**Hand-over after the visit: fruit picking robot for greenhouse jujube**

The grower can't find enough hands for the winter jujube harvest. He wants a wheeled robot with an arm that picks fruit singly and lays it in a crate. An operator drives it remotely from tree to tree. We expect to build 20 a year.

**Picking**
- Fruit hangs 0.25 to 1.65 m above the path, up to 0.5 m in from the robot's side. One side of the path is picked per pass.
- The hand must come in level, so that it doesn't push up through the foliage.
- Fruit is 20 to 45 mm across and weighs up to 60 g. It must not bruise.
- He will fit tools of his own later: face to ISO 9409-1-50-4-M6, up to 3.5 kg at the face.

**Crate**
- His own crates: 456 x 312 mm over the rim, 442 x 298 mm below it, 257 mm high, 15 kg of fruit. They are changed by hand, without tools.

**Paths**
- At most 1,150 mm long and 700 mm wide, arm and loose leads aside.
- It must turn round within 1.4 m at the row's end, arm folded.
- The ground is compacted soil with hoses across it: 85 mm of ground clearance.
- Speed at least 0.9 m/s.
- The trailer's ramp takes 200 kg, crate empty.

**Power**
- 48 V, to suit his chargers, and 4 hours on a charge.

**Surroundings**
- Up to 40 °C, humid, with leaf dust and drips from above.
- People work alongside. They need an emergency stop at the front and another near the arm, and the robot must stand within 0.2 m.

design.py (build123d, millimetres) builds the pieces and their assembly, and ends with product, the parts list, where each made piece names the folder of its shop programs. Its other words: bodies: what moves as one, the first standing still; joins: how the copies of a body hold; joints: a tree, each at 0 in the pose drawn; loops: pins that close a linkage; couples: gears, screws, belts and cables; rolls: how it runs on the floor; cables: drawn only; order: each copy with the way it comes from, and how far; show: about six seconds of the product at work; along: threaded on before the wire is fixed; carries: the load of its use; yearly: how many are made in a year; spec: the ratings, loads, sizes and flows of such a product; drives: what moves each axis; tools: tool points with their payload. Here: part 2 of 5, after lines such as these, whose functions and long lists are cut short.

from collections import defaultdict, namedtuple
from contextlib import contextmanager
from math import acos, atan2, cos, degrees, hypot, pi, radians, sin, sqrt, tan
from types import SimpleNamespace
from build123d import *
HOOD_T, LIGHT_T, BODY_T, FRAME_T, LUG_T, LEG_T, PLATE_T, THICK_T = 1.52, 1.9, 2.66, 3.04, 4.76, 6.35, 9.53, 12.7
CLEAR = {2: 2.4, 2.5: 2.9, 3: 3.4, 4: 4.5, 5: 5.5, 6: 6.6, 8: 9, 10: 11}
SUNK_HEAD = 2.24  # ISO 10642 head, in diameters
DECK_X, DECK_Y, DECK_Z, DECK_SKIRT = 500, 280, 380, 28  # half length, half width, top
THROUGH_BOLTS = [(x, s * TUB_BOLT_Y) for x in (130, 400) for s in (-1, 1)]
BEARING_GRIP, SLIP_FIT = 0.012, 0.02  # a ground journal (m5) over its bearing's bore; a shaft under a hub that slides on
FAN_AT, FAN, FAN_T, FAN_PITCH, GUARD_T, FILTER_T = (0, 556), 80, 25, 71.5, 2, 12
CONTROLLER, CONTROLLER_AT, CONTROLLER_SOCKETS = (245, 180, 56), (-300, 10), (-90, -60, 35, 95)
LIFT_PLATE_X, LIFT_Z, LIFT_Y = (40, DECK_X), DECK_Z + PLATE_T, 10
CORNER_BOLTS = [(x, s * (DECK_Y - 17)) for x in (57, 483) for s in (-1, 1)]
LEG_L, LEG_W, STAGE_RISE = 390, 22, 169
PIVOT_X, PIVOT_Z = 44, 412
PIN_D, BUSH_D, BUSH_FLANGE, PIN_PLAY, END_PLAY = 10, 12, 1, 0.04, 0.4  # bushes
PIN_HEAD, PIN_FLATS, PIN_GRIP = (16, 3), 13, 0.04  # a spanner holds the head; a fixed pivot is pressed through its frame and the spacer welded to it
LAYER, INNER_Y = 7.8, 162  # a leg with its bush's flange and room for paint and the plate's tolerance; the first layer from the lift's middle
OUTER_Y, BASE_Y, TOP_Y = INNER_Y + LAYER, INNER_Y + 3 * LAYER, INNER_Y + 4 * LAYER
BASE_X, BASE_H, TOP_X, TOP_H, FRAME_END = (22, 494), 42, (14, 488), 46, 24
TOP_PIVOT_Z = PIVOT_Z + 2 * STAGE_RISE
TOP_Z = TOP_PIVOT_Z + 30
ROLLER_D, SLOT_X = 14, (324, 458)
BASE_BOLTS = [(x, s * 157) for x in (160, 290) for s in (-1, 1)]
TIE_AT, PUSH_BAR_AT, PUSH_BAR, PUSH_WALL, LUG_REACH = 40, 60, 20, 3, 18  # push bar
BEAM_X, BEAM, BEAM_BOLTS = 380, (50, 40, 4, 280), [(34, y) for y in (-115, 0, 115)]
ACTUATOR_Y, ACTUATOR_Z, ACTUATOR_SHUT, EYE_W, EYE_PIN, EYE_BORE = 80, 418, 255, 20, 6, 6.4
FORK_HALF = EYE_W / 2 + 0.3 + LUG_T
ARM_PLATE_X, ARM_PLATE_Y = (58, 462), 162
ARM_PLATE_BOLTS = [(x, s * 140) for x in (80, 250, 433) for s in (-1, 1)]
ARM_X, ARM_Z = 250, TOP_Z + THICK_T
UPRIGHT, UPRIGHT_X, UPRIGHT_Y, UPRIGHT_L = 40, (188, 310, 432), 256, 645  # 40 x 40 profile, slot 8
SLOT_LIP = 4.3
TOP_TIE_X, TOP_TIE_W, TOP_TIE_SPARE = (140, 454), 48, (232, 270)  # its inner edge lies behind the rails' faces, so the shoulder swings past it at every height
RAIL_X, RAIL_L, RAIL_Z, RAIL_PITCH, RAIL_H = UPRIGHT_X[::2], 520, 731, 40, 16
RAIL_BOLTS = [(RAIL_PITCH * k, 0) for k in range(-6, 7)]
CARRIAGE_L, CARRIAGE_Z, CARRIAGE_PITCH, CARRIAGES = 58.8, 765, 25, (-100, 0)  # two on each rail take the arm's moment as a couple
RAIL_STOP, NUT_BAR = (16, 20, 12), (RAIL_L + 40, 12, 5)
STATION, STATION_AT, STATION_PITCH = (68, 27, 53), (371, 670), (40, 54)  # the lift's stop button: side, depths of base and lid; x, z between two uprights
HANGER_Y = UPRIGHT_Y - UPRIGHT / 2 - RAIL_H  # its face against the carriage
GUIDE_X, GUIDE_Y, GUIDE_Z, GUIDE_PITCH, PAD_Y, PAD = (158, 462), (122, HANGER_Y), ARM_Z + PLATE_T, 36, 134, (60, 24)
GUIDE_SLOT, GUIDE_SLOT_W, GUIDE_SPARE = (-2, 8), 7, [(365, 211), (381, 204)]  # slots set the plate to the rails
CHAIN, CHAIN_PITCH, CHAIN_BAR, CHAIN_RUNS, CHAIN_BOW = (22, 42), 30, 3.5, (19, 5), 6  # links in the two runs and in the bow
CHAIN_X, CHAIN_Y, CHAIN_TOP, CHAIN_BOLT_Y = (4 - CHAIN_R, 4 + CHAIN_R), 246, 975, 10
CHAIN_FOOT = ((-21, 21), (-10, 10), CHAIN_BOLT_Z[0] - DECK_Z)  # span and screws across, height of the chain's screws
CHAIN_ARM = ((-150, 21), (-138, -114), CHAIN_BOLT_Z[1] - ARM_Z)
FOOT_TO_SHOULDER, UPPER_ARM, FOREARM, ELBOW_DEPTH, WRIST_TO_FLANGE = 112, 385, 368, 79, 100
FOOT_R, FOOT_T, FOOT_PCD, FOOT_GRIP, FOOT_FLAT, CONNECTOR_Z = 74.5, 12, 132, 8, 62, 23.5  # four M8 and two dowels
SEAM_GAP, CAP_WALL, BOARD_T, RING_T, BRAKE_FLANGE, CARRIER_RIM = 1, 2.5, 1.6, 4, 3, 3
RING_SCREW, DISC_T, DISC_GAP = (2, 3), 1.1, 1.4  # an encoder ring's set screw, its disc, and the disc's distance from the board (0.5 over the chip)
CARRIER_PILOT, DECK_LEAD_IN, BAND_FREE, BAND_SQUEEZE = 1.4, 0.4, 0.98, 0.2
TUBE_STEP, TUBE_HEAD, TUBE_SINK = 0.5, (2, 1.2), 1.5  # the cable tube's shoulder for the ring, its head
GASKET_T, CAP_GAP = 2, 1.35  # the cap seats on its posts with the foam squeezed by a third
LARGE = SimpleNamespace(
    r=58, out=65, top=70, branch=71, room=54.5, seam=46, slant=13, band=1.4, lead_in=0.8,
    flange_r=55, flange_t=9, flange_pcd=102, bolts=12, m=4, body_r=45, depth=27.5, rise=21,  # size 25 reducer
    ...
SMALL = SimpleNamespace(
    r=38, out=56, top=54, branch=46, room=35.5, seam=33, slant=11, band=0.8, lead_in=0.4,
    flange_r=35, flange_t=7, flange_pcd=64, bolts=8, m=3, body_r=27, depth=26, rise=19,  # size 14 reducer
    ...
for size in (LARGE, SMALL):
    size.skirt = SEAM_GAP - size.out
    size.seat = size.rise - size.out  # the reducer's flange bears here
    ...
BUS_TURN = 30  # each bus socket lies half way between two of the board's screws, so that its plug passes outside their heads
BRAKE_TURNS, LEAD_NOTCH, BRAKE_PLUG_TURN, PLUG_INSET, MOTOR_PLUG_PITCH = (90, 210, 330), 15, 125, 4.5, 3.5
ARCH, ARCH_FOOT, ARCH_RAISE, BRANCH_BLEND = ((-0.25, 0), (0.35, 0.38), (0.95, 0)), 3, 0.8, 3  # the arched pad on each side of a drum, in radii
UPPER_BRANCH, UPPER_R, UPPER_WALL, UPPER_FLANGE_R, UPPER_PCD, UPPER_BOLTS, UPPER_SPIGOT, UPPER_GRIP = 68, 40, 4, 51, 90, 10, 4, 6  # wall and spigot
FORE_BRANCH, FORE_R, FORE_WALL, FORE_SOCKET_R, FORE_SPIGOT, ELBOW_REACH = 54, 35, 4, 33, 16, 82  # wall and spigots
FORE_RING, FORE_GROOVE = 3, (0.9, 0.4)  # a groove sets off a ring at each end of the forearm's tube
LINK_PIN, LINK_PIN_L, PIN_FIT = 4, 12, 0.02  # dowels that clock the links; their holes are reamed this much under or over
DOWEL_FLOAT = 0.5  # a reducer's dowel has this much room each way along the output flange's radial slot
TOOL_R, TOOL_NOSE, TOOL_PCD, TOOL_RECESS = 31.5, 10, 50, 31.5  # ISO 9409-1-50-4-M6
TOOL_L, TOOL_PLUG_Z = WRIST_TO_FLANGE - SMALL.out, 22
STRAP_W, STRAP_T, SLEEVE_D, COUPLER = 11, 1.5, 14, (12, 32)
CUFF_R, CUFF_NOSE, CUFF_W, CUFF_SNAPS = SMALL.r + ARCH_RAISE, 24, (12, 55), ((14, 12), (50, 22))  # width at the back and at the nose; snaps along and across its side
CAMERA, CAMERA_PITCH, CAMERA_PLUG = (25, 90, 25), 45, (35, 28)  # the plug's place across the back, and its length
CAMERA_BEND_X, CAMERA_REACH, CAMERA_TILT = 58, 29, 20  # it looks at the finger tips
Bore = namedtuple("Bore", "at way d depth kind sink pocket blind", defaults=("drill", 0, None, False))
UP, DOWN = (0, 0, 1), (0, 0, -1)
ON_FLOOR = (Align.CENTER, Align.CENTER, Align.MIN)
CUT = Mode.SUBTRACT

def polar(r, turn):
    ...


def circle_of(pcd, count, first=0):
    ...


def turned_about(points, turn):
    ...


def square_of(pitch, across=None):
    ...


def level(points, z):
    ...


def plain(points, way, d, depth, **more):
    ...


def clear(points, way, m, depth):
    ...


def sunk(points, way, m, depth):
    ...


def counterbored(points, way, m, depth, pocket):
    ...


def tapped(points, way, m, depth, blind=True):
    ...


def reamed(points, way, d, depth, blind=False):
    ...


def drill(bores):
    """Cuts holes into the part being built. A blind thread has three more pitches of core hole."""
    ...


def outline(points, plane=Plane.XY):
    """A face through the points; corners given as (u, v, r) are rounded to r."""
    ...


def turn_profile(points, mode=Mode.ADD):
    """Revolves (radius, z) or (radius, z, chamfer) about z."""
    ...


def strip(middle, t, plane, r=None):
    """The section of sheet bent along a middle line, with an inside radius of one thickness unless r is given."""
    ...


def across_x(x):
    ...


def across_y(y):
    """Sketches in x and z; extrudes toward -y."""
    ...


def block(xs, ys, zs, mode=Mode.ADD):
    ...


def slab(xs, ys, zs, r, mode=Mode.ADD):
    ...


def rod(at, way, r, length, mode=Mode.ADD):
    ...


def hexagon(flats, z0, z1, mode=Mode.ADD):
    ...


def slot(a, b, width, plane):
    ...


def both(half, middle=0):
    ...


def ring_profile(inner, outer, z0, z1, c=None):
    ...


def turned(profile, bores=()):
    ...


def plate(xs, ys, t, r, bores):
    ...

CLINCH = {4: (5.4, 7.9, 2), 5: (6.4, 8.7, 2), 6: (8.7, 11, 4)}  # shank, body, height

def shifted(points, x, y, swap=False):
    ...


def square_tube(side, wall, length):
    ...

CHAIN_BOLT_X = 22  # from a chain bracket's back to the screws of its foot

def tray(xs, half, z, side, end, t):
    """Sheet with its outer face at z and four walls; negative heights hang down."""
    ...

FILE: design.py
def make_rail_module(width, height):
    """Switchgear that clips on the top-hat rail, with a terminal shelf at each end."""
    side = [(42, 4), (42, height - 22), (24, height - 22), (24, height)]
    with BuildPart() as module:
        extrude(outline(side + [(-x, z) for x, z in side[::-1]], across_y(width / 2)), width)
        block(both(17.55), both(width), (6.45, 7.5), CUT)
        block(both(16), both(width), (0, 7.5), CUT)
        drill(plain(level(square_of(66, width / 2), height - 22), DOWN, 11 if width > 50 else 6, 4, blind=True))
    return module.part


def make_controller_face():
    """The arm controller's connector side."""
    y = -CONTROLLER[1] / 2
    with BuildPart() as face:
        block(both(CONTROLLER[0] / 2 - 4), (y - 2, y), (3, CONTROLLER[2]))
        block((-85, 25), (y - 12, y - 2), (10, 20))  # terminal strip
        for x in CONTROLLER_SOCKETS:
            rod((x, y - 2, 36), (0, -1, 0), 8, 14)
    return face.part


def make_stop_body():
    return turned([(0, -47), (10.5, -47), (10.5, -13), (11, -13), (11, 0), (14.75, 0), (14.75, 11, 1), (0, 11)])


def make_stop_head():
    with BuildPart() as head:
        revolve(outline([(0, 11), (9, 11), (9, 20), (20, 20, 1.5), (20, 39, 9.5), (0, 39)], Plane.XZ), Axis.Z)
    return head.part


STATION_ENTRY = (0, -STATION[0] / 2, STATION[1] / 2)
STATION_HOLES = tapped(level(square_of(*STATION_PITCH), 0), UP, 4, 8) + tapped([STATION_ENTRY], (0, 1, 0), 12, 9)
STATION_BOLTS = [(STATION_AT[0] - UPRIGHT_X[1], y) for y in both(20)]


def make_stop_station():
    side, base, lid = STATION
    with BuildPart() as box:
        slab(both(side / 2), both(side / 2), (0, lid), 6)
        fillet(box.edges().group_by(Axis.Z)[-1], 3)
        rod((0, 0, base), UP, 14.75, lid - base + 11)
        drill(STATION_HOLES)
    return box.part


def make_station_plate():
    holes = clear(level(square_of(*STATION_PITCH), 0), UP, 4, FRAME_T) + clear(level(STATION_BOLTS, 0), UP, 6, FRAME_T)
    return plate((-STATION[0] / 2, STATION_BOLTS[0][0] + UPRIGHT / 2), both(STATION[0] / 2), FRAME_T, 4, holes)


SLOT_NUT_HOLES = tapped([(0, 0, NUT_BAR[2])], DOWN, 6, NUT_BAR[2], blind=False)


def make_slot_nut():
    return plate(both(NUT_BAR[1] / 2), both(10), NUT_BAR[2], 1, SLOT_NUT_HOLES)


def make_fan_guard():
    with BuildPart() as guard:
        for r in range(10, FAN // 2, 7):
            turn_profile(ring_profile(r - 1, r + 1, 0, GUARD_T))
        extrude([slot(a, (-a[0], -a[1]), 8, Plane.XY) for a in square_of(FAN_PITCH)[:2]], GUARD_T)
        drill(clear(level(square_of(FAN_PITCH), 0), UP, 4, GUARD_T))
    return guard.part


def make_fan_filter():
    """Louvres that shed water outward and down, toward -y; the mat behind them is left out"""
    half = FAN_PITCH / 2 - 5
    with BuildPart() as grille:
        slab(both(FAN / 2 + 3), both(FAN / 2 + 3), (0, FILTER_T), 5)
        block(both(half), both(FAN / 2 - 4), (0, FILTER_T), CUT)
        extrude([outline([(y + 9, 4), (y + 10.5, 4), (y + 1.5, FILTER_T), (y, FILTER_T)], across_x(-half)) for y in range(-38, 30, 9)], 2 * half)
        drill(counterbored(level(square_of(FAN_PITCH), FILTER_T), DOWN, 4, FILTER_T, FILTER_T - 2 * GUARD_T))
    return grille.part


def make_fan():
    with BuildPart() as fan:
        slab(both(FAN / 2), both(FAN / 2), (0, FAN_T), 4)
        turn_profile(ring_profile(16, FAN / 2 - 2, 0, FAN_T), CUT)
        with PolarLocations(27, 4, 45):
            Box(26, 3, 2, align=ON_FLOOR)
        with Locations((0, 0, FAN_T / 2)), PolarLocations(25, 7):
            Box(22, 18, 1.2, rotation=(40, 0, 0))
        drill(clear(level(square_of(FAN_PITCH), 0), UP, 4, FAN_T))
    return fan.part


# ================================================================ lift
LIFT_PLATE_HOLES = [
    *sunk(level(CORNER_BOLTS, PLATE_T), DOWN, 6, PLATE_T),
    *tapped(level(THROUGH_BOLTS + shifted(BASE_BOLTS, 0, LIFT_Y), PLATE_T), DOWN, 6, PLATE_T, blind=False),
    *tapped(level(shifted(BEAM_BOLTS, BEAM_X, LIFT_Y), PLATE_T), DOWN, 8, PLATE_T, blind=False),
    *sunk([(x, UPRIGHT_Y, 0) for x in UPRIGHT_X], UP, 8, PLATE_T)]


def make_lift_plate():
    return plate(LIFT_PLATE_X, both(DECK_Y), PLATE_T, 5, LIFT_PLATE_HOLES)


def pivot_holes(half, z):
    return [b for s in (-1, 1) for b in reamed([(PIVOT_X, s * half, z)], (0, -s, 0), PIN_D, FRAME_T)]


def roller_tracks(half, z):
    extrude(slot((SLOT_X[0], z), (SLOT_X[1], z), ROLLER_D + 0.4, across_y(half)), 2 * half, mode=CUT)


LIFT_BASE_HOLES, LIFT_TOP_HOLES = pivot_holes(BASE_Y, PIVOT_Z), pivot_holes(TOP_Y, TOP_PIVOT_Z)


def make_lift_base():
    with BuildPart() as base:
        tray(BASE_X, BASE_Y, LIFT_Z, BASE_H, FRAME_END, FRAME_T)
        slab((BASE_X[0] + 20, BASE_X[1] - 20), both(BASE_Y - 40), (LIFT_Z, LIFT_Z + FRAME_T), 6, CUT)
        roller_tracks(BASE_Y, PIVOT_Z)
        drill(clear(level(BASE_BOLTS, LIFT_Z), UP, 6, FRAME_T) + LIFT_BASE_HOLES)
    return base.part


def make_lift_top():
    with BuildPart() as top:
        tray(TOP_X, TOP_Y, TOP_Z, -TOP_H, -FRAME_END, FRAME_T)
        roller_tracks(TOP_Y, TOP_PIVOT_Z)
        slab((ARM_PLATE_X[0] + 45, ARM_PLATE_X[1] - 45), both(ARM_PLATE_Y - 45), (TOP_Z - FRAME_T, TOP_Z), 20, CUT)
        drill(plain(level(ARM_PLATE_BOLTS, TOP_Z), DOWN, CLINCH[6][0], FRAME_T) + LIFT_TOP_HOLES)
    return top.part


LEG_HOLES = reamed([(x, 0, LEG_T / 2) for x in (0, LEG_L / 2, LEG_L)], DOWN, BUSH_D, LEG_T)


def leg(bores):
    with BuildPart() as bar:
        extrude(slot((0, 0), (LEG_L, 0), LEG_W, Plane.XY), LEG_T / 2, both=True)
        drill(bores)
    return bar.part


def make_scissor_leg():
    return leg(LEG_HOLES + clear([(TIE_AT, 0, LEG_T / 2)], DOWN, 6, LEG_T))


def make_drive_leg():
    return leg(LEG_HOLES)


def make_bush():
    bore, outside = PIN_D / 2 + 0.025, BUSH_D / 2 + 0.02  # it is sold oversize
    return turned([(bore, BUSH_FLANGE), (9, BUSH_FLANGE), (9, 0), (outside, 0), (outside, -6, 0.3), (bore, -6)])


JOURNAL_R, END_THREAD = (PIN_D - PIN_PLAY) / 2, 11


def end_threads(half):
    return tapped([(0, 0, half)], DOWN, 6, END_THREAD) + tapped([(0, 0, -half)], UP, 6, END_THREAD)


LONG_TIE, SHORT_TIE, CROSS_ROD_HALF = OUTER_Y + BUSH_FLANGE, INNER_Y + BUSH_FLANGE, OUTER_Y + LAYER + END_PLAY / 2  # half lengths
CROSS_ROD = ring_profile(0, PIN_D / 2, -CROSS_ROD_HALF, CROSS_ROD_HALF, 0.4)  # ground bar, h9


def tie_profile(half):
    return ring_profile(0, 6, -half, half, 0.4)


def make_long_tie():
    return turned(tie_profile(LONG_TIE), end_threads(LONG_TIE))


def make_short_tie():
    return turned(tie_profile(SHORT_TIE), end_threads(SHORT_TIE))


def make_cross_rod():
    return turned(CROSS_ROD, end_threads(CROSS_ROD_HALF))


def pin_length(layers):
    return layers * LAYER + END_PLAY


def spacer_length(layers):
    return layers * LAYER - FRAME_T - END_PLAY


def pin_profile(layers, fixed=False):
    seat, head, held = (PIN_D + PIN_GRIP) / 2, PIN_HEAD[0] / 2, FRAME_T + spacer_length(layers - 1)
    neck = [(JOURNAL_R, -held), (seat, 0.3 - held), (seat, 0)] if fixed else [(JOURNAL_R, 0)]
    return [(0, -pin_length(layers)), (JOURNAL_R, -pin_length(layers), 0.4), *neck, (head, 0), (head, PIN_HEAD[1], 1), (0, PIN_HEAD[1])]


def pin_thread(layers):
    return tapped([(0, 0, -pin_length(layers))], UP, 6, END_THREAD - 1)


def pivot_pin(layers, fixed=False):
    with BuildPart() as pin:
        turn_profile(pin_profile(layers, fixed))
        for s in (-1, 1):
            block(both(PIN_HEAD[0]), (s * PIN_FLATS / 2, s * PIN_HEAD[0]), (0, PIN_HEAD[1]), CUT)
        drill(pin_thread(layers))
    return pin.part


def make_short_pin():
    return pivot_pin(2)


def make_base_pin():
    return pivot_pin(2, fixed=True)


def make_roller_pin():
    return pivot_pin(3)


def make_long_pin():
    return pivot_pin(4, fixed=True)


def spacer_profile(layers):
    return ring_profile(0, 8, 0, spacer_length(layers), 0.3)


def spacer_bore(layers):
    return reamed([(0, 0, 0)], UP, PIN_D, spacer_length(layers))


def make_short_spacer():
    return turned(spacer_profile(1), spacer_bore(1))


def make_long_spacer():
    return turned(spacer_profile(3), spacer_bore(3))


ROLLER = [(PIN_D / 2, 0, 0.3), (10, 0, 0.5), (10, 11.9, 0.5), (ROLLER_D / 2, 11.9), (ROLLER_D / 2, 2 * LAYER - 0.1, 0.3), (PIN_D / 2, 2 * LAYER - 0.1, 0.3)]


def make_roller():
    return turned(ROLLER)


def make_push_bar():
    return square_tube(PUSH_BAR, PUSH_WALL, 2 * LONG_TIE)


LUG_HOLES = plain([(LUG_REACH, 0, LUG_T / 2)], DOWN, EYE_PIN + 0.2, LUG_T)


def make_lug():
    with BuildPart() as lug:
        block((0, LUG_REACH), both(8), both(LUG_T / 2))
        rod((LUG_REACH, 0, -LUG_T / 2), UP, 8, LUG_T)
        drill(LUG_HOLES)
    return lug.part


BEAM_HOLES = clear(level(BEAM_BOLTS, BEAM[2]), DOWN, 8, BEAM[2])


def make_actuator_beam():
    foot, high, wall, length = BEAM
    with BuildPart() as beam:
        extrude(outline([(0, 0), (foot, 0), (foot, wall), (wall, wall), (wall, high), (0, high)], across_y(length / 2)), length)
        drill(BEAM_HOLES)
    return beam.part


CLEVIS_L = 2 * FORK_HALF + 0.2
CLEVIS_PIN = [(0, -CLEVIS_L - 3), (EYE_PIN / 2, -CLEVIS_L - 3, 0.5), (EYE_PIN / 2, 0), (5, 0), (5, 2, 0.5), (0, 2)]
CLEVIS_GROOVE = (2.5, -CLEVIS_L - 0.75, -CLEVIS_L)  # DIN 6799, size 5


def make_clevis_pin():
    with BuildPart() as pin:
        turn_profile(CLEVIS_PIN)
        turn_profile(ring_profile(CLEVIS_GROOVE[0], EYE_PIN, *CLEVIS_GROOVE[1:]), CUT)
    return pin.part


def make_actuator():
    """The rear pin lies along y at the origin, the rod points to +z and the motor lies toward +y."""
    with BuildPart() as case:
        slab(both(20), (-19, 58), (14, 52), 7)  # gearbox
        slab(both(15), both(16), (52, ACTUATOR_SHUT - 30), 5)  # tube
        slab(both(16), both(17), (ACTUATOR_SHUT - 30, ACTUATOR_SHUT - 18), 6)  # wiper cap
        rod((0, 38, 52), UP, 19, 76)  # motor
        block(both(EYE_W / 2), both(EYE_W / 2), (0, 14))
        rod((0, -EYE_W / 2, 0), (0, 1, 0), EYE_W / 2, EYE_W)
        rod((0, -EYE_W / 2, 0), (0, 1, 0), EYE_BORE / 2, EYE_W, CUT)
        rod((0, 0, 54), UP, EYE_W / 2 + 0.05, ACTUATOR_SHUT, CUT)
    return case.part


def make_actuator_rod():
    with BuildPart() as ram:
        turn_profile(ring_profile(0, EYE_W / 2, 54 - ACTUATOR_SHUT, 9, 1.5))
        rod((0, -EYE_W, 0), (0, 1, 0), EYE_BORE / 2, 2 * EYE_W, CUT)
    return ram.part


PAD_BOLTS = [(x, PAD_Y) for middle in UPRIGHT_X for x in both(GUIDE_PITCH / 2, middle)]
HANGER_BOLTS = [(x, HANGER_Y - THICK_T / 2) for middle in RAIL_X for x in both(GUIDE_PITCH / 2, middle)]
CHAIN_ARM_BOLTS = [(CHAIN_X[1] + CHAIN[0] / 2 + CHAIN_BOLT_X, CHAIN_Y + y) for y in CHAIN_ARM[1]]
ARM_PLATE_HOLES = [
    *counterbored(level(shifted(ARM_PLATE_BOLTS, 0, LIFT_Y), THICK_T), DOWN, 6, THICK_T, 7),
    *tapped(level(shifted(circle_of(FOOT_PCD, 4, 45), ARM_X, LIFT_Y), THICK_T), DOWN, 8, THICK_T, blind=False),
    *reamed(level(shifted(circle_of(FOOT_PCD, 2), ARM_X, LIFT_Y), THICK_T), DOWN, 5.98, THICK_T),
    *plain(level(shifted(square_of(190, 110), ARM_X, LIFT_Y) + [(114, 94)], THICK_T), DOWN, 5, THICK_T),  # spare holes
    *tapped(level(PAD_BOLTS, THICK_T), DOWN, 6, THICK_T, blind=False),
    *tapped(level(CHAIN_ARM_BOLTS, THICK_T), DOWN, 5, THICK_T, blind=False)]


def make_arm_plate():
    return plate(ARM_PLATE_X, both(ARM_PLATE_Y, LIFT_Y), THICK_T, 6, ARM_PLATE_HOLES)


def upright_section():
    """The outline and the four corner voids of the slotted profile."""
    h = UPRIGHT / 2
    half = [(h, 4.1), (h - SLOT_LIP, 4.1), (h - SLOT_LIP, 10), (h - 7.5, 10), (h - 12.3, 5)]
    side = [(h, 1.5 - h), *[(x, -y) for x, y in half], *half[::-1], (h, h - 1.5)]
    void = ring_profile(12.5, h - 2, 12.5, h - 2)
    quarters = [lambda x, y: (x, y), lambda x, y: (-y, x), lambda x, y: (-x, -y), lambda x, y: (y, -x)]
    return [q(*p) for q in quarters for p in side], [[q(*p) for p in void] for q in quarters]


UPRIGHT_CORE = 6.8
UPRIGHT_HOLES = tapped([(0, 0, 0)], UP, 8, 20) + tapped([(0, 0, UPRIGHT_L)], DOWN, 8, 20)


def make_upright():
    rim, voids = upright_section()
    with BuildPart() as upright:
        extrude(outline(rim), UPRIGHT_L)
        extrude([outline(v) for v in voids], UPRIGHT_L, mode=CUT)
        rod((0, 0, 0), UP, UPRIGHT_CORE / 2, UPRIGHT_L, CUT)
        drill(UPRIGHT_HOLES)
    return upright.part


TOP_TIE_HOLES = sunk([(x, 0, PLATE_T) for x in UPRIGHT_X], DOWN, 8, PLATE_T) + clear([(x, 0, PLATE_T) for x in TOP_TIE_SPARE], DOWN, 8, PLATE_T)


def make_top_tie():
    return plate(TOP_TIE_X, (UPRIGHT / 2 - TOP_TIE_W, UPRIGHT / 2), PLATE_T, 3, TOP_TIE_HOLES)


def make_rail():
    with BuildPart() as rail:
        block(both(RAIL_L / 2), both(7.5), (0, 10))
        for s in (-1, 1):
            block(both(RAIL_L / 2), (6.3 * s, 8 * s), (5.5, 8), CUT)
        drill(counterbored(level(RAIL_BOLTS, 10), DOWN, 3, 10, 4.5))
    return rail.part


CARRIAGE_HOLES = tapped(level(square_of(CARRIAGE_PITCH), RAIL_H), DOWN, 3, 4)


def make_carriage():
    with BuildPart() as carriage:
        block(both(CARRIAGE_L / 2), both(16), (4, RAIL_H))
        block(both(CARRIAGE_L / 2), both(7.55), (4, 10.05), CUT)
        for s in (-1, 1):
            block(both(CARRIAGE_L / 2), (6.35 * s, 8 * s), (5.55, 7.95))
        drill(CARRIAGE_HOLES)
    return carriage.part


STOP_BOLTS = [(s * (RAIL_L + RAIL_STOP[0]) / 2, 0) for s in (-1, 1)]
NUT_BAR_HOLES = tapped(level(RAIL_BOLTS + STOP_BOLTS, NUT_BAR[2] / 2), DOWN, 3, NUT_BAR[2], blind=False)
RAIL_STOP_HOLES = counterbored([(0, 0, RAIL_STOP[2])], DOWN, 3, RAIL_STOP[2], 6.5)


def make_nut_bar():
    with BuildPart() as bar:
        Box(*NUT_BAR)
        drill(NUT_BAR_HOLES)
    return bar.part


def make_rail_stop():
    with BuildPart() as stop:
        Box(*RAIL_STOP, align=ON_FLOOR)
        drill(RAIL_STOP_HOLES)
    return stop.part


HANGER_X, HANGER_W, HANGER_GRIP = (CARRIAGES[0] - 24, GUIDE_Z - CARRIAGE_Z), 50.8, 8.3  # x points up from the upper carriage's middle
CARRIAGE_BOLTS = [p for x in CARRIAGES for p in shifted(square_of(CARRIAGE_PITCH), x, 0)]
HANGER_HOLES = [
    *counterbored(level(CARRIAGE_BOLTS, THICK_T), DOWN, 3, THICK_T, THICK_T - HANGER_GRIP),
    *tapped([(HANGER_X[1], y, THICK_T / 2) for y in both(GUIDE_PITCH / 2)], (-1, 0, 0), 6, 13)]


def make_hanger():
    with BuildPart() as hanger:
        block(HANGER_X, both(HANGER_W / 2), (0, THICK_T))
        drill(HANGER_HOLES)
    return hanger.part


GUIDE_PLATE_HOLES = clear(level(HANGER_BOLTS, PLATE_T), DOWN, 6, PLATE_T) + plain(level(GUIDE_SPARE, PLATE_T), DOWN, 5, PLATE_T)
GUIDE_PAD_HOLES = clear([(x, 0, PLATE_T) for x in both(GUIDE_PITCH / 2)], DOWN, 6, PLATE_T)


def guide_slots():
    return [slot((x, y + GUIDE_SLOT[0]), (x, y + GUIDE_SLOT[1]), GUIDE_SLOT_W, Plane.XY) for x, y in PAD_BOLTS]


def make_guide_plate():
    with BuildPart() as guide:
        slab(GUIDE_X, GUIDE_Y, (0, PLATE_T), 3)
        extrude(guide_slots(), PLATE_T, mode=CUT)
        drill(GUIDE_PLATE_HOLES)
    return guide.part


def make_guide_pad():
    return plate(both(PAD[0] / 2), both(PAD[1] / 2), PLATE_T, 3, GUIDE_PAD_HOLES)


def chain_bracket(span, bolts, height):
    t, foot, half = BODY_T, CHAIN_BOLT_X + 12, CHAIN[1] / 2
    with BuildPart() as bracket:
        extrude(strip([(t / 2, height + 10), (t / 2, t / 2), (foot, t / 2)], t, across_y(half)), 2 * half)
        block((4 * t, foot), span, (0, t))
        drill(clear([(CHAIN_BOLT_X, y, 0) for y in bolts], UP, 5, t))
        drill(clear([(0, y, height) for y in both(CHAIN_BOLT_Y)], (1, 0, 0), 4, t))
    return bracket.part


def make_chain_foot():
    return chain_bracket(*CHAIN_FOOT)


def make_chain_arm():
    return chain_bracket(*CHAIN_ARM)


CHAIN_HOLES = [b for s in (-1, 1) for b in tapped([(s * CHAIN[0] / 2, y, CHAIN_PITCH / 2) for y in both(CHAIN_BOLT_Y)], (-s, 0, 0), 4, CHAIN_BAR, blind=False)]


def make_chain_link(bores=()):
    """Its eyes lie along y at the origin, its pins one pitch up."""
    r, half, middle = CHAIN[0] / 2, CHAIN[1] / 2, CHAIN_PITCH / 2
    with BuildPart() as link:
        for s in (-1, 1):
            for z, y in ((0, half), (CHAIN_PITCH, half - 2.6)):  # outer and inner cheek
                block(both(r), (s * y, s * (y - 2.4)), (z, middle))
                rod((0, s * y, z), (0, -s, 0), r, 2.4)
            block(both(r), (s * half, s * (half - 5.5)), both(middle - r - 0.3, middle))
            block((s * r, s * (r - CHAIN_BAR)), both(half - 5.3), both(8 if s > 0 else 11.8, middle))  # a bar inside the bow, a cover outside
            rod((0, s * half, CHAIN_PITCH), (0, -s, 0), 4, 3)
            rod((0, s * half, 0), (0, -s, 0), 4.05, 2.4, CUT)
        drill(bores)
    return link.part


# ================================================================ arm: the pieces of a joint, in two sizes
RADIAL_SINK = 0.4  # the radial screws' heads lie this far under the round face


def radial_points(j, mouth, r):
    """Place and inward way of each radial screw of a socket; mouth is the plane of its rim, with z pointing in."""
    turns = [polar(1, 360 * (k + 0.5) / j.radials) for k in range(j.radials)]
    return [(tuple(mouth.from_local_coords((r * x, r * y, j.socket / 2))), tuple(-mouth.x_dir * x - mouth.y_dir * y)) for x, y in turns]


def socket_holes(j, mouth):
    return [Bore(at, way, CLEAR[j.m], j.neck - j.socket_r + 0.2, sink=SUNK_HEAD * j.m + 2 * RADIAL_SINK) for at, way in radial_points(j, mouth, j.neck)]


def branch_mouth(j):
    return Plane((j.branch, 0, 0), x_dir=UP, z_dir=(-1, 0, 0))


def seam_plane(j, lift=0):
    return Plane((0, 0, j.seam + lift), z_dir=(-sin(radians(j.slant)), 0, cos(radians(j.slant))))


def post_points(j):
    return [polar(j.post_pcd / 2, turn) for turn in j.post_turns]


def brake_points(j):
    return [polar(j.brake_pcd / 2, turn) for turn in BRAKE_TURNS]


def flange_points(j):
    return circle_of(j.flange_pcd, j.bolts, 180 / j.bolts)


def barrel_steps(j):
    """Radius, start and end of the bores: flange recess, reducer pilot, the stator's ledge, its seat, board room."""
    pilot_end, stack_end = j.stator_z - j.winding - 1.5, j.stator_z + j.stack
    ledge, seat = ((stack_end, j.deck), (pilot_end, stack_end)) if j.from_front else ((pilot_end, j.stator_z), (j.stator_z, j.deck))
    return [(j.flange_r + 0.5, j.skirt, j.seat), (j.body_r + 0.01, j.seat, pilot_end), (j.stator_r - j.ledge, *ledge), (j.stator_r + 0.025, *seat), (j.room, j.deck, j.top)]


def lead_ins(j):
    """Radius, height and size of the chamfers at the mouths of the fitted bores: those entered from the output's end, then from the cap's."""
    _, pilot, ledge, stator, _ = barrel_steps(j)
    front = [(r, z, j.lead_in) for r, z, _ in ([pilot, stator] if j.from_front else [pilot])]
    return front, [((ledge if j.from_front else stator)[0], j.deck, DECK_LEAD_IN)]


def lead_in(at, way, r, size):
    with Locations(Plane(at, z_dir=way).location):
        Cone(r + size, r - 1, size + 1, align=ON_FLOOR, mode=CUT)


def cross_pins(x, z, r, depth, fit):
    """Two dowel holes that face each other across a link's spigot."""
    return [b for s in (-1, 1) for b in reamed([(x, s * r, z)], (0, -s, 0), LINK_PIN + fit, depth)]


def barrel_holes(j):
    return tapped(level(flange_points(j), j.seat), UP, j.m, 2.25 * j.m) + tapped(level(post_points(j), j.deck), DOWN, j.small_m, 6.5)


def cable_way(j, socket_r):
    return slot((0, -j.way_w / 5), (0, socket_r - 1 - j.way_w / 2), j.way_w, across_x(j.way_floor))


def housing_outside(j, branch, branch_r):
    foot = j.skirt + ARCH_FOOT
    with BuildPart() as pads:
        with BuildSketch(Plane.XZ):
            with BuildLine():
                arch = ThreePointArc(*[(x * j.r, foot + z * j.r) for x, z in ARCH])
                Line(arch @ 0, arch @ 1)
            make_face()
        extrude(amount=j.r + 1, both=True)
        rod((0, 0, j.skirt), UP, j.r + ARCH_RAISE, j.out, Mode.INTERSECT)
    with BuildPart() as drum:
        with Locations(Pos(0, 0, j.skirt) * Rot(0, 0, 180)):
            Cylinder(j.r, j.top - j.skirt, align=ON_FLOOR)
        rod((0, 0, 0), (1, 0, 0), branch_r, branch)
        if branch_r < j.neck:
            fillet(drum.edges().filter_by(GeomType.BSPLINE), BRANCH_BLEND)
        split(bisect_by=seam_plane(j), keep=Keep.BOTTOM)
        add(pads.part)
    return drum.part


def housing(j, branch, branch_r, socket_r, socket, bores):
    with BuildPart() as casting:
        add(housing_outside(j, branch, branch_r))
        for r, z0, z1 in barrel_steps(j):
            rod((0, 0, z0), UP, r, z1 - z0, CUT)
        for way, mouths in zip((UP, DOWN), lead_ins(j)):
            for r, z, size in mouths:
                lead_in((0, 0, z), way, r, size)
        rod((branch, 0, 0), (-1, 0, 0), socket_r, socket, CUT)
        lead_in((branch, 0, 0), (-1, 0, 0), socket_r, j.lead_in)
        extrude(cable_way(j, socket_r), branch - j.way_floor, mode=CUT)
        drill(bores)
    return casting.part


UPPER_POINTS, UPPER_DOWEL = circle_of(UPPER_PCD, UPPER_BOLTS), polar(UPPER_PCD / 2, 180 / UPPER_BOLTS)
SHOULDER_HOUSING = (LARGE, LARGE.branch, LARGE.neck, LARGE.socket_r, LARGE.socket, barrel_holes(LARGE) + socket_holes(LARGE, branch_mouth(LARGE)))

ARM_HOUSING = (LARGE, UPPER_BRANCH, UPPER_FLANGE_R, UPPER_R, 11, barrel_holes(LARGE) + tapped([(UPPER_BRANCH, y, z) for z, y in UPPER_POINTS], (-1, 0, 0), 4, 7.5)
               + reamed([(UPPER_BRANCH, -UPPER_DOWEL[1], UPPER_DOWEL[0])], (-1, 0, 0), LINK_PIN - PIN_FIT, LINK_PIN_L / 2, blind=True))
FOREARM_HOUSING = (SMALL, FORE_BRANCH, FORE_R + 1, FORE_SOCKET_R, FORE_SPIGOT + 0.5, barrel_holes(SMALL) + cross_pins(FORE_BRANCH - FORE_SPIGOT / 2, 0, FORE_R + 1, FORE_WALL, -PIN_FIT))
WRIST_HOUSING = (SMALL, SMALL.branch, SMALL.neck, SMALL.socket_r, SMALL.socket, barrel_holes(SMALL) + socket_holes(SMALL, branch_mouth(SMALL)))


def make_shoulder_housing():
    return housing(*SHOULDER_HOUSING)


def make_arm_housing():
    return housing(*ARM_HOUSING)


def make_forearm_housing():
    return housing(*FOREARM_HOUSING)


def make_wrist_housing():
    return housing(*WRIST_HOUSING)


CAP_GRIP = {LARGE.r: 6.5, SMALL.r: 4}  # under the heads of the cap's screws
RIB_PITCH, RIB_GROOVE, RIB_DEEP, RIB_PATCH = 5.5, 2.2, 1, (15, 30)
FACE_STEP, FACE_RIM, FACE_SCALLOP = 1, 4.5, 4.5  # the raised face of a wrist's cap


def cap(j, ribbed):
    inside, knee, taper = j.r - CAP_WALL, j.top - 9, 3 if ribbed else 1
    with BuildPart() as bead:
        turn_profile(ring_profile(j.r - 1, j.r + 0.9, 0, j.top))
        split(bisect_by=seam_plane(j, CAP_GAP + 3), keep=Keep.BOTTOM)
    with BuildSketch(Plane.XY.offset(j.top)) as grooves:
        with GridLocations(RIB_PITCH, 0, 18, 1):
            Rectangle(RIB_GROOVE, 2 * j.r)
        Circle(j.r - 8, mode=Mode.INTERSECT)
        Rectangle(2 * RIB_PATCH[0] + 2, 2 * RIB_PATCH[1], mode=CUT)
        with Locations(*post_points(j)):
            Circle(6.5, mode=CUT)
    with BuildPart() as cover:
        revolve(outline([(inside, 0), (j.r, 0), (j.r, knee, 20), (j.r - taper, j.top, 2.5), (0, j.top), (0, j.top - 3), (inside - taper, j.top - 3), (inside, knee)], Plane.XZ), Axis.Z)
        add(bead.part)
        split(bisect_by=seam_plane(j, CAP_GAP), keep=Keep.TOP)
        for at in level(post_points(j), j.post_top):
            rod(at, UP, j.small_m + 1.75, j.top - 2.8 - j.post_top)
        if ribbed:
            extrude(grooves.sketch, -RIB_DEEP, mode=CUT)
        else:
            with BuildSketch(Plane.XY.offset(j.top)):
                Circle(j.r - FACE_RIM)
                with Locations(*post_points(j)):
                    Circle(FACE_SCALLOP, mode=CUT)
            extrude(amount=FACE_STEP)
        drill(counterbored(level(post_points(j), j.top), DOWN, j.small_m, j.top - j.post_top, j.top - j.post_top - CAP_GRIP[j.r]))
    return cover.part


def make_large_cap():
    return cap(LARGE, ribbed=True)


def make_small_cap():
    return cap(SMALL, ribbed=False)


def cap_gasket(j):
    """An oval ring for the slanted seam, at its free thickness."""
    stretch = round(0.9 * j.r * (1 / cos(radians(j.slant)) - 1), 1)
    with BuildPart() as gasket:
        for r, mode in ((j.r, Mode.ADD), (j.room - 0.5, CUT)):
            extrude(slot((-stretch, 0), (stretch, 0), 2 * r, Plane.XY), GASKET_T, mode=mode)
    return gasket.part


def make_large_cap_gasket():
    return cap_gasket(LARGE)


def make_small_cap_gasket():
    return cap_gasket(SMALL)


def make_reducer_case(j):
    low, high = 1 - j.out, j.seat + j.depth
    return turned([(j.output_r + 0.1, low), (j.body_r - 1, low), (j.body_r - 1, j.seat - j.flange_t), (j.flange_r, j.seat - j.flange_t), (j.flange_r, j.seat), (j.body_r, j.seat), (j.body_r, high, 0.8),
                   (j.sleeve + 0.1, high), (j.sleeve + 0.1, j.seat - 2), (j.output_r + 0.1, j.seat - 2)], clear(level(flange_points(j), j.seat), DOWN, j.m, j.flange_t))


def output_dowel(j, outward=0):
    return polar(j.output_pcd / 2 + outward, 180 / j.bolts)


def reducer_output_holes(j):
    d, length = j.dowel
    return tapped(level(circle_of(j.output_pcd, j.bolts), -j.out), UP, j.m, 2 * j.m + 1) + reamed([(*output_dowel(j), -j.out)], UP, d - PIN_FIT, length / 2, blind=True)


def make_reducer_output(j):
    return turned([(j.sleeve + 2.5, -j.out), (j.output_r, -j.out, 0.5), (j.output_r, j.seat - 2.1), (j.sleeve + 0.45, j.seat - 2.1), (j.sleeve + 0.45, 2.5 - j.out), (j.sleeve + 2.5, 2.5 - j.out)], reducer_output_holes(j))


def reducer_input_holes(j):
    return tapped(level(circle_of(j.input_pcd, 4), j.input_z), DOWN, j.input_m, 5.5, blind=False)


def make_wave_generator(j):
    back = j.seat + j.depth + 0.1
    return turned([(j.hollow, 3 - j.out), (j.sleeve, 3 - j.out), (j.sleeve, back), (j.input_r, back), (j.input_r, j.input_z), (j.hollow, j.input_z)], reducer_input_holes(j))


def make_stator(j):
    z0, z1, inner, outer = j.stator_z, j.stator_z + j.stack, j.gap_r + 1.3, j.stator_r - j.ledge - 1
    return turned([(j.gap_r, z0), (inner, z0), (inner, z0 - j.winding, 1.2), (outer, z0 - j.winding, 1.2), (outer, z0), (j.stator_r, z0, 0.3),
                   (j.stator_r, z1, 0.3), (outer, z1), (outer, z1 + j.winding, 1.2), (inner, z1 + j.winding, 1.2), (inner, z1), (j.gap_r, z1)])


def make_rotor(j):
    return turned(ring_profile(j.rotor_r, j.gap_r - 0.6, j.stator_z - 1, j.stator_z + j.stack + 1))


def rotor_journal(j):
    """Diameter, start and end of the ground seat of the rear bearing."""
    return j.bearing[0] + BEARING_GRIP, j.bearing_z, j.bearing_z + j.bearing[2]


def rotor_shaft_profile(j, stock=0):
    (d, start, stop), seat, back, end = rotor_journal(j), j.rotor_r - 0.02, j.stator_z + j.stack + 2, j.ring_z + RING_T
    shoulder, journal, tail = j.bearing[0] / 2 + 1.2, d / 2 + stock, (j.bearing[0] - SLIP_FIT) / 2
    return [(j.shaft_bore, j.input_z), (j.input_r + 0.01, j.input_z), (j.input_r + 0.01, j.input_z - 2, 0.3), (seat + 1.5, j.input_z - 2, 0.3), (seat + 1.5, j.stator_z - 1), (seat, j.stator_z - 1),
            (seat, back, 0.5), (shoulder, back), (shoulder, start), (journal, start), (journal, stop), (tail, j.brake_z), (tail, end, 0.4), (j.shaft_bore, end)]


ROTOR_GRIP = 7  # under the heads of the rotor shaft's screws


def rotor_shaft_holes(j):
    long = j.bearing_z - j.input_z
    return counterbored(level(circle_of(j.input_pcd, 4), j.input_z + long), DOWN, j.input_m, long, long - ROTOR_GRIP)


def rotor_shaft(j):
    with BuildPart() as shaft:
        turn_profile(rotor_shaft_profile(j))
        for s in (-1, 1):  # two flats drive the brake's hub
            block(both(j.r), (s * j.flat, s * j.r), (j.brake_z, j.top), CUT)
        drill(rotor_shaft_holes(j))
    return shaft.part


def make_large_rotor_shaft():
    return rotor_shaft(LARGE)


def make_small_rotor_shaft():
    return rotor_shaft(SMALL)


def output_mouth(j):
    return Plane((0, 0, -j.out), x_dir=(1, 0, 0), z_dir=DOWN)


def output_flange_profile(j):
    """Face, pilot and the cable tube's seat are cut in one chucking."""
    face, r, pilot = -j.out, j.socket_r - 0.02, j.sleeve + 2.48
    end = face - j.socket
    return [(j.tube_seat, end + TUBE_SINK, 0.3), (j.cup_r, end + TUBE_SINK), (j.cup_r, end, 0.5), (r, end, 0.6), (r, face, 0.3), (pilot, face), (pilot, face + 2, 0.4), (j.tube_seat, face + 2, 0.3)]


def output_flange_holes(j):
    floor = -j.out - j.web
    return [*clear(level(circle_of(j.output_pcd, j.bolts), floor), UP, j.m, j.web),
            *(b for at, way in radial_points(j, output_mouth(j), j.socket_r) for b in tapped([at], way, j.m, 4 * j.m - 4.5))]


def dowel_slot(j):
    """The pilot alone centres the flange; the dowel bears on this slot's flanks, and only clocks it."""
    return slot(output_dowel(j, -DOWEL_FLOAT), output_dowel(j, DOWEL_FLOAT), j.dowel[0] + PIN_FIT, Plane.XY.offset(-j.out - j.web))


def output_flange(j):
    with BuildPart() as flange:
        turn_profile(output_flange_profile(j))
        turn_profile(ring_profile(j.hub_r, j.cup_r, -j.out - j.socket, -j.out - j.web), CUT)  # the screws' heads lie round the hub
        extrude(dowel_slot(j), j.web, mode=CUT)
        drill(output_flange_holes(j))
    return flange.part


def make_large_output_flange():
    return output_flange(LARGE)


def make_small_output_flange():
    return output_flange(SMALL)


def cable_tube_profile(j):
    """The output encoder's shaft: it is pressed into the flange's hub up to its head, and the ring slides on up to a shoulder."""
    bore, head, seat, tail = j.tube[0], j.tube[1] + TUBE_HEAD[0], j.tube_seat + j.tube_grip / 2, j.tube[1] - SLIP_FIT / 2
    neck, hub, shoulder, end = TUBE_SINK - j.out - j.socket, 2 - j.out, j.output_ring_z - DISC_T, j.output_ring_z + RING_T
    return [(bore, neck - TUBE_HEAD[1], 0.4), (head, neck - TUBE_HEAD[1], 0.3), (head, neck), (seat, neck), (seat, hub), (j.tube_r, hub + 0.8),
            (j.tube_r, shoulder), (tail, shoulder), (tail, end, 0.3), (bore + 0.3, end), (bore, end - 0.5)]


def make_large_cable_tube():
    return turned(cable_tube_profile(LARGE))


def make_small_cable_tube():
    return turned(cable_tube_profile(SMALL))


def tube_bush_profile(j):
    """Centres the board on the cable tube until it is screwed down, and then steadies the tube; the output encoder ring keeps it in."""
    bore, seat, collar, top = j.tube_r + 0.08, j.tube_r + 0.9, j.tube_r + 1.6, BOARD_T + DISC_GAP - 0.2
    return [(bore, -1), (seat, -1, 0.3), (seat, BOARD_T), (collar, BOARD_T), (collar, top), (bore, top)]


def make_large_tube_bush():
    return turned(tube_bush_profile(LARGE))


def make_small_tube_bush():
    return turned(tube_bush_profile(SMALL))


def carrier_profile(j):
    """The bearing's outer ring slides in its seat (G6), clear of lip and brake: the reducer alone sets the rotor's place along the axis."""
    seat, rim, pilot, front = j.bearing[1] / 2 + 0.01, j.room - 0.4, j.carrier_pilot, j.deck - CARRIER_PILOT
    return [(seat - 1.2, front, 0.3), (pilot, front, 0.3), (pilot, j.deck), (rim, j.deck, 0.3), (rim, j.deck + CARRIER_RIM, 0.3), (j.brake_rim, j.deck + CARRIER_RIM),
            (j.brake_rim, j.brake_z, 0.3), (seat, j.brake_z, 0.3), (seat, j.deck), (seat - 1.2, j.deck)]


def carrier_holes(j):
    return clear(level(post_points(j), j.deck + CARRIER_RIM), DOWN, j.small_m, CARRIER_RIM) + tapped(level(brake_points(j), j.brake_z), DOWN, j.small_m, j.brake_z - j.deck + CARRIER_PILOT, blind=False)


def lead_notch(j):
    """The motor's plug and leads pass the carrier here."""
    return outline(ring_profile(*both(LEAD_NOTCH / 2), -j.r - 12, -j.brake_r, 3.5))


def bearing_carrier(j):
    with BuildPart() as disc:
        turn_profile(carrier_profile(j))
        block((j.way_floor, j.r), both(j.r), (0, j.top), CUT)  # flat for the cable
        extrude(lead_notch(j), j.top, mode=CUT)
        drill(carrier_holes(j))
    return disc.part


def make_large_carrier():
    return bearing_carrier(LARGE)


def make_small_carrier():
    return bearing_carrier(SMALL)


def make_brake_body(j):
    z, bore = j.brake_z, j.bearing[0] / 2 + 3
    with BuildPart() as brake:
        turn_profile([(bore, z), (j.brake_rim, z), (j.brake_rim, z + BRAKE_FLANGE), (j.brake_r, z + BRAKE_FLANGE), (j.brake_r, z + j.brake_h, 0.5), (bore, z + j.brake_h),
                      (bore, z + 5.1), (j.brake_r - 2, z + 5.1), (j.brake_r - 2, z + 2.9), (bore, z + 2.9)])
        block(both(j.r), (-j.r, -j.brake_r - 0.1), (z, j.top), CUT)  # flat for the motor's plug
        drill(clear(level(brake_points(j), z), UP, j.small_m, BRAKE_FLANGE))
    return brake.part


def make_brake_disc(j):
    z, bore = j.brake_z, j.bearing[0] / 2
    with BuildPart() as disc:
        turn_profile([(0, z), (bore + 2.5, z, 1), (bore + 2.5, z + 3), (j.brake_r - 3, z + 3), (j.brake_r - 3, z + 5), (bore + 2.5, z + 5), (bore + 2.5, j.ring_z), (0, j.ring_z)])
        with BuildSketch(Plane.XY.offset(z)):
            Circle(bore)
            Rectangle(3 * bore, 2 * j.flat + 0.06, mode=Mode.INTERSECT)
        extrude(amount=j.ring_z - z, mode=CUT)
    return disc.part


def ring_screw_hole(r, z):
    return tapped([(0, r[1], z + RING_T / 2)], (0, -1, 0), RING_SCREW[0], r[1] - r[0], blind=False)


def motor_ring(j):
    """The two radii of its hub, and the hub's underside."""
    return (j.bearing[0] / 2, j.bearing[0] / 2 + 3), j.ring_z


def output_ring(j):
    return (j.tube[1], j.tube[1] + 3), j.output_ring_z


# Each disc bears two tracks of 32 and 31 pole pairs, which give the absolute angle. With poles 2 mm wide at most, a field falls
# a hundredfold in 3 mm, so neither disc reaches the chip on the board's other side
def make_motor_ring(j):
    """Its disc seats on the end of the rotor shaft."""
    (bore, hub), z = motor_ring(j)
    end, lip = z + RING_T, j.shaft_bore + 0.3
    return turned([(bore, z, 0.3), (hub, z), (hub, end), (j.disc_r, end), (j.disc_r, end + DISC_T), (lip, end + DISC_T), (lip, end), (bore, end)], ring_screw_hole(*motor_ring(j)))


def make_output_ring(j):
    """Its disc seats on the cable tube's shoulder."""
    (bore, hub), z = output_ring(j)
    return turned([(bore, z - DISC_T, 0.2), (j.disc_r, z - DISC_T), (j.disc_r, z), (hub, z), (hub, z + RING_T), (bore, z + RING_T)], ring_screw_hole(*output_ring(j)))


def board_flat(j):
    """The board is cut flat here, toward the branch, for the cables to pass."""
    return j.board_r - 4


def bus_way(side, *points):
    """Points given across and along a bus socket, in the joint's frame; side 1 is toward the branch."""
    return [(side * x, y, z) for x, y, z in turned_about(points, BUS_TURN)]


def driver_board(j):
    peg, across, along = j.pegs
    with BuildPart() as board:
        turn_profile(ring_profile(j.tube_r + 1, j.board_r, 0, BOARD_T))
        block((board_flat(j), j.r), both(j.r), (0, BOARD_T), CUT)
        drill(plain(level(brake_points(j), 0), UP, j.small_m + 0.2, BOARD_T))
        drill(plain([at for side in (-1, 1) for off in across for at in bus_way(side, (j.plug_x + off, along, 0))], UP, peg, BOARD_T))
    return board.part


def make_large_driver_board():
    return driver_board(LARGE)


def make_small_driver_board():
    return driver_board(SMALL)


def make_joint_band(j):
    """Covers a socket's screws from z = 0 up. It is stretched on: its body grips the neck, and its greased lip presses on the drum beyond the seam."""
    wide, body, lip = j.branch - j.r - 0.1, BAND_FREE * j.neck, BAND_FREE * j.r - BAND_SQUEEZE  # both bores are drawn unstretched
    return turned([(lip, -3), (j.r + 0.4, -3), (j.r + j.band, -1.5), (j.r + j.band, wide - 1.5), (j.neck + 0.4, wide), (body, wide), (body, -0.6), (lip, -0.6)])


# ================================================================ arm: links
FOOT_H = FOOT_TO_SHOULDER - LARGE.out
FOOT_MOUTH = Plane((0, 0, FOOT_H), x_dir=(1, 0, 0), z_dir=DOWN)
FOOT_BORE, CONNECTOR_SEAT, CONNECTOR_L, CONNECTOR_THREAD = 46, LARGE.neck - 1.5, 46, 9
ARM_FOOT = [(FOOT_BORE, 0, 0.5), (FOOT_R, 0, 0.5), (FOOT_R, FOOT_T, 2), (LARGE.neck, FOOT_T, 1), (LARGE.neck, FOOT_H, 0.3), (LARGE.socket_r, FOOT_H, 0.5),
            (LARGE.socket_r, FOOT_H - LARGE.socket), (FOOT_BORE, FOOT_H - LARGE.socket)]
ARM_FOOT_HOLES = [
    *counterbored(level(circle_of(FOOT_PCD, 4, 45), FOOT_T), DOWN, 8, FOOT_T, FOOT_T - FOOT_GRIP),
    *reamed(level(circle_of(FOOT_PCD, 2), FOOT_T), DOWN, 6.02, FOOT_T),
    *socket_holes(LARGE, FOOT_MOUTH),
    *plain([(0, LARGE.neck, CONNECTOR_Z)], (0, -1, 0), 16, LARGE.neck - FOOT_BORE + 1, kind="tap", pocket=(20.5, LARGE.neck - CONNECTOR_SEAT))]  # M16 x 1.5


def make_arm_foot():
    with BuildPart() as foot:
        turn_profile(ARM_FOOT)
        block(both(FOOT_R), (FOOT_FLAT, FOOT_R), (0, FOOT_T), CUT)
        drill(ARM_FOOT_HOLES)
    return foot.part


def make_arm_connector():
    """Socket and plug, mated: flange, coupling nut, barrel and cable clamp."""
    with BuildPart() as connector:
        turn_profile([(0, -CONNECTOR_THREAD), (8, -CONNECTOR_THREAD), (8, 0), (10, 0), (10, 3), (8.5, 3), (8.5, 5), (10.5, 5, 0.6), (10.5, 16, 0.6), (9, 16), (9, 33, 1), (7, 33), (7, CONNECTOR_L, 1), (0, CONNECTOR_L)])
        hexagon(17, 35, 42)
    return connector.part


UPPER_HALF, COLLAR_L, COLLAR_SOCKET_R, COLLAR_SPIGOT = UPPER_ARM / 2 - UPPER_BRANCH, 24, 38.5, 20
COLLAR_LIP, DOME_R, DOME_H, COLLAR_PIN_R = 5, UPPER_FLANGE_R - 0.6, 9, 47.5
COLLAR_DOME = ((DOME_R, COLLAR_L - DOME_H), (UPPER_R + 1.3, COLLAR_L - 0.3), 16)  # an arc of the profile: its ends and radius
UPPER_COLLAR = [(UPPER_R - UPPER_WALL, -UPPER_SPIGOT, 0.5), (UPPER_R - 0.02, -UPPER_SPIGOT, 0.5), (UPPER_R - 0.02, 0), (UPPER_FLANGE_R, 0, 0.5), (UPPER_FLANGE_R, COLLAR_LIP), (DOME_R, COLLAR_LIP + 1), *COLLAR_DOME[:2],
                (UPPER_R + 0.9, COLLAR_L), (COLLAR_SOCKET_R, COLLAR_L, 0.5), (COLLAR_SOCKET_R, COLLAR_L - COLLAR_SPIGOT - 0.5), (UPPER_R - UPPER_WALL, COLLAR_L - COLLAR_SPIGOT - 0.5)]
UPPER_COLLAR_HOLES = [*counterbored(level(UPPER_POINTS, COLLAR_L), DOWN, 4, COLLAR_L, COLLAR_L - UPPER_GRIP),
                      *reamed([(*UPPER_DOWEL, 0)], UP, LINK_PIN + PIN_FIT, LINK_PIN_L / 2 + 0.5, blind=True)]
UPPER_COLLAR_PINS = cross_pins(0, COLLAR_L - COLLAR_SPIGOT / 2, UPPER_FLANGE_R, UPPER_FLANGE_R - COLLAR_SOCKET_R, -PIN_FIT)


def make_upper_collar():
    start, end, r = COLLAR_DOME
    with BuildPart() as collar:
        turn_profile(UPPER_COLLAR)
        with BuildSketch(Plane.XZ):
            with BuildLine():
                RadiusArc(end, start, r)
                Line(start, end)
            make_face()
        revolve(axis=Axis.Z)
        drill(UPPER_COLLAR_HOLES + UPPER_COLLAR_PINS)
    return collar.part


def link_tube(r, wall, length, socket_r, spigot):
    """A tube with a spigot at each end, 0.1 under its socket for the adhesive."""
    end = socket_r - 0.05
    return [(r - wall, -spigot), (end, -spigot, 0.5), (end, 0), (r, 0, 0.3), (r, length, 0.3), (end, length), (end, length + spigot, 0.5), (r - wall, length + spigot)]


UPPER_TUBE = link_tube(UPPER_R, UPPER_WALL, 2 * (UPPER_HALF - COLLAR_L), COLLAR_SOCKET_R, COLLAR_SPIGOT)
FORE_L = FOREARM - ELBOW_REACH - FORE_BRANCH
FOREARM_TUBE = link_tube(FORE_R, FORE_WALL, FORE_L, FORE_SOCKET_R, FORE_SPIGOT)


def tube_pins(profile, r, wall):
    """Both ends' holes are drilled in one jig, so that the link's two axes come out parallel."""
    spigot, end = -profile[0][1], profile[-1][1]
    return [b for z in (-spigot / 2, end - spigot / 2) for b in cross_pins(0, z, r, wall, PIN_FIT)]


UPPER_TUBE_HOLES, FOREARM_TUBE_HOLES = tube_pins(UPPER_TUBE, COLLAR_SOCKET_R, UPPER_WALL), tube_pins(FOREARM_TUBE, FORE_SOCKET_R, FORE_WALL)


def make_upper_tube():
    return turned(UPPER_TUBE, UPPER_TUBE_HOLES)


def make_forearm_tube():
    wide, deep = FORE_GROOVE
    with BuildPart() as tube:
        turn_profile(FOREARM_TUBE)
        for z in (FORE_RING, FORE_L - FORE_RING - wide):
            turn_profile(ring_profile(FORE_R - deep, FORE_R + 1, z, z + wide), CUT)
        drill(FOREARM_TUBE_HOLES)
    return tube.part


ELBOW_MOUTH = Plane((0, 0, ELBOW_DEPTH), x_dir=(1, 0, 0), z_dir=DOWN)
ELBOW_HOLES = socket_holes(LARGE, ELBOW_MOUTH) + cross_pins(ELBOW_REACH - FORE_SPIGOT / 2, 0, FORE_R + 1, FORE_WALL, -PIN_FIT)
BEND_Z, BEND_X = ELBOW_DEPTH - 20, ELBOW_REACH - 20  # where the bend meets the two straight ends
ELBOW_WALLS = (10.5, 8.5, 7, 6.5, 6, 5.5, 4.8)


def elbow_bend(walls):
    """A reducing quarter bend from the elbow's axis (z) into the forearm (x), through circles."""
    circles, small = [], FORE_R + 1
    for k, wall in enumerate(walls):
        c, s = polar(1, 90 * k / (len(walls) - 1))
        inner, outer = (Vector(BEND_X - (BEND_X - side * LARGE.neck) * c, 0, BEND_Z - (BEND_Z - side * small) * s) for side in (1, -1))
        across = (inner - outer).normalized()
        circles.append(Face(Wire.make_circle((inner - outer).length / 2 - wall, Plane((inner + outer) / 2, x_dir=across, z_dir=across.cross(Vector(0, 1, 0))))))
    return circles


def make_elbow():
    with BuildPart() as elbow:
        loft(elbow_bend([0] * len(ELBOW_WALLS)))
        rod((0, 0, BEND_Z), UP, LARGE.neck, ELBOW_DEPTH - BEND_Z)
        rod((BEND_X, 0, 0), (1, 0, 0), FORE_R + 1, ELBOW_REACH - BEND_X)
        loft(elbow_bend(ELBOW_WALLS), mode=CUT)
        rod((0, 0, BEND_Z), UP, LARGE.neck - ELBOW_WALLS[0], ELBOW_DEPTH, CUT)
        rod((BEND_X, 0, 0), (1, 0, 0), FORE_R + 1 - ELBOW_WALLS[-1], ELBOW_REACH, CUT)
        rod((0, 0, ELBOW_DEPTH), DOWN, LARGE.socket_r, LARGE.socket, CUT)
        rod((ELBOW_REACH, 0, 0), (-1, 0, 0), FORE_SOCKET_R, FORE_SPIGOT + 0.5, CUT)
        lead_in((0, 0, ELBOW_DEPTH), DOWN, LARGE.socket_r, LARGE.lead_in)
        lead_in((ELBOW_REACH, 0, 0), (-1, 0, 0), FORE_SOCKET_R, SMALL.lead_in)
        drill(ELBOW_HOLES)
    return elbow.part


TOOL_FLANGE = [(SMALL.socket_r, 0, 0.3), (SMALL.neck, 0), (SMALL.neck, TOOL_L - TOOL_NOSE, 2), (TOOL_R, TOOL_L - TOOL_NOSE), (TOOL_R, TOOL_L, 0.5), (TOOL_RECESS / 2, TOOL_L, 0.5), (TOOL_RECESS / 2, TOOL_L - 6),
               (13, TOOL_L - 6), (13, TOOL_L - 17), (SMALL.socket_r - 3, TOOL_L - 17), (SMALL.socket_r - 3, SMALL.socket), (SMALL.socket_r, SMALL.socket)]
TOOL_POINTS, TOOL_DOWEL, TOOL_PLUG_SEAT = circle_of(TOOL_PCD, 4), polar(TOOL_PCD / 2, 45), SMALL.neck - 1
TOOL_FLANGE_HOLES = [
    *tapped(level(TOOL_POINTS, TOOL_L), DOWN, 6, 11), *reamed([(*TOOL_DOWEL, TOOL_L)], DOWN, 5.98, 7, blind=True), *socket_holes(SMALL, Plane.XY),
    *plain([(-SMALL.neck, 0, TOOL_PLUG_Z)], (1, 0, 0), 8, 8, kind="tap", pocket=(13, SMALL.neck - TOOL_PLUG_SEAT))]


def make_tool_flange():
    return turned(TOOL_FLANGE, TOOL_FLANGE_HOLES)


def make_tool_plug():
    return turned([(0, -6), (4, -6), (4, 0), (6, 0), (6, 9, 1), (0, 9)])


def make_strap(r, width, nose=SLEEVE_D / 2 + 0.5):
    """Goes round a link and the cables that lie on its +x side."""
    apart = r + nose
    c, s = polar(1, degrees(acos((r - nose) / apart)))
    with BuildPart() as strap:
        for more, mode in ((STRAP_T, Mode.ADD), (0, CUT)):
            big, small = r + more, nose + more
            with BuildSketch():
                with BuildLine():
                    back = ThreePointArc((big * c, big * s), (-big, 0), (big * c, -big * s))
                    front = ThreePointArc((apart + small * c, small * s), (apart + small, 0), (apart + small * c, -small * s))
                    Line(back @ 0, front @ 0)
                    Line(back @ 1, front @ 1)
                make_face()
            extrude(amount=width, mode=mode)
    return strap.part


CUFF_SIDE = Rot(0, 0, -degrees(acos((CUFF_R - CUFF_NOSE) / (CUFF_R + CUFF_NOSE)))) * Plane.YZ.offset(CUFF_R + STRAP_T).location


def make_wrist_strap():
    """A cuff that widens to a pouch for the camera lead's spare coil."""
    tip, (narrow, wide) = CUFF_R + 2 * CUFF_NOSE + 2 * STRAP_T, CUFF_W
    with BuildPart() as cuff:
        add(make_strap(CUFF_R, wide, CUFF_NOSE))
        extrude(outline([(-tip, narrow), (-CUFF_R / 2, narrow), (tip, wide), (-tip, wide)], Plane.XZ), tip, both=True, mode=CUT)
    return cuff.part


def make_cuff_snap():
    return turned([(0, 0), (5.5, 0), (5.5, 2.5, 1.2), (2, 2.5), (2, 1.5), (0, 1.5)])


def make_coupler():
    half = COUPLER[1] / 2
    return turned([(2.25, -half), (COUPLER[0] / 2, -half, 2), (COUPLER[0] / 2, half, 2), (2.25, half)])


# ================================================================ gripper
CAMERA_KNEE = Pos(CAMERA_BEND_X, 0, LUG_T / 2) * Rot(0, -CAMERA_TILT, 0)
CAMERA_SEAT = Plane(CAMERA_KNEE * Pos(CAMERA_REACH, 0, LUG_T / 2))
CAMERA_POINTS = [(0, y) for y in both(CAMERA_PITCH / 2)]
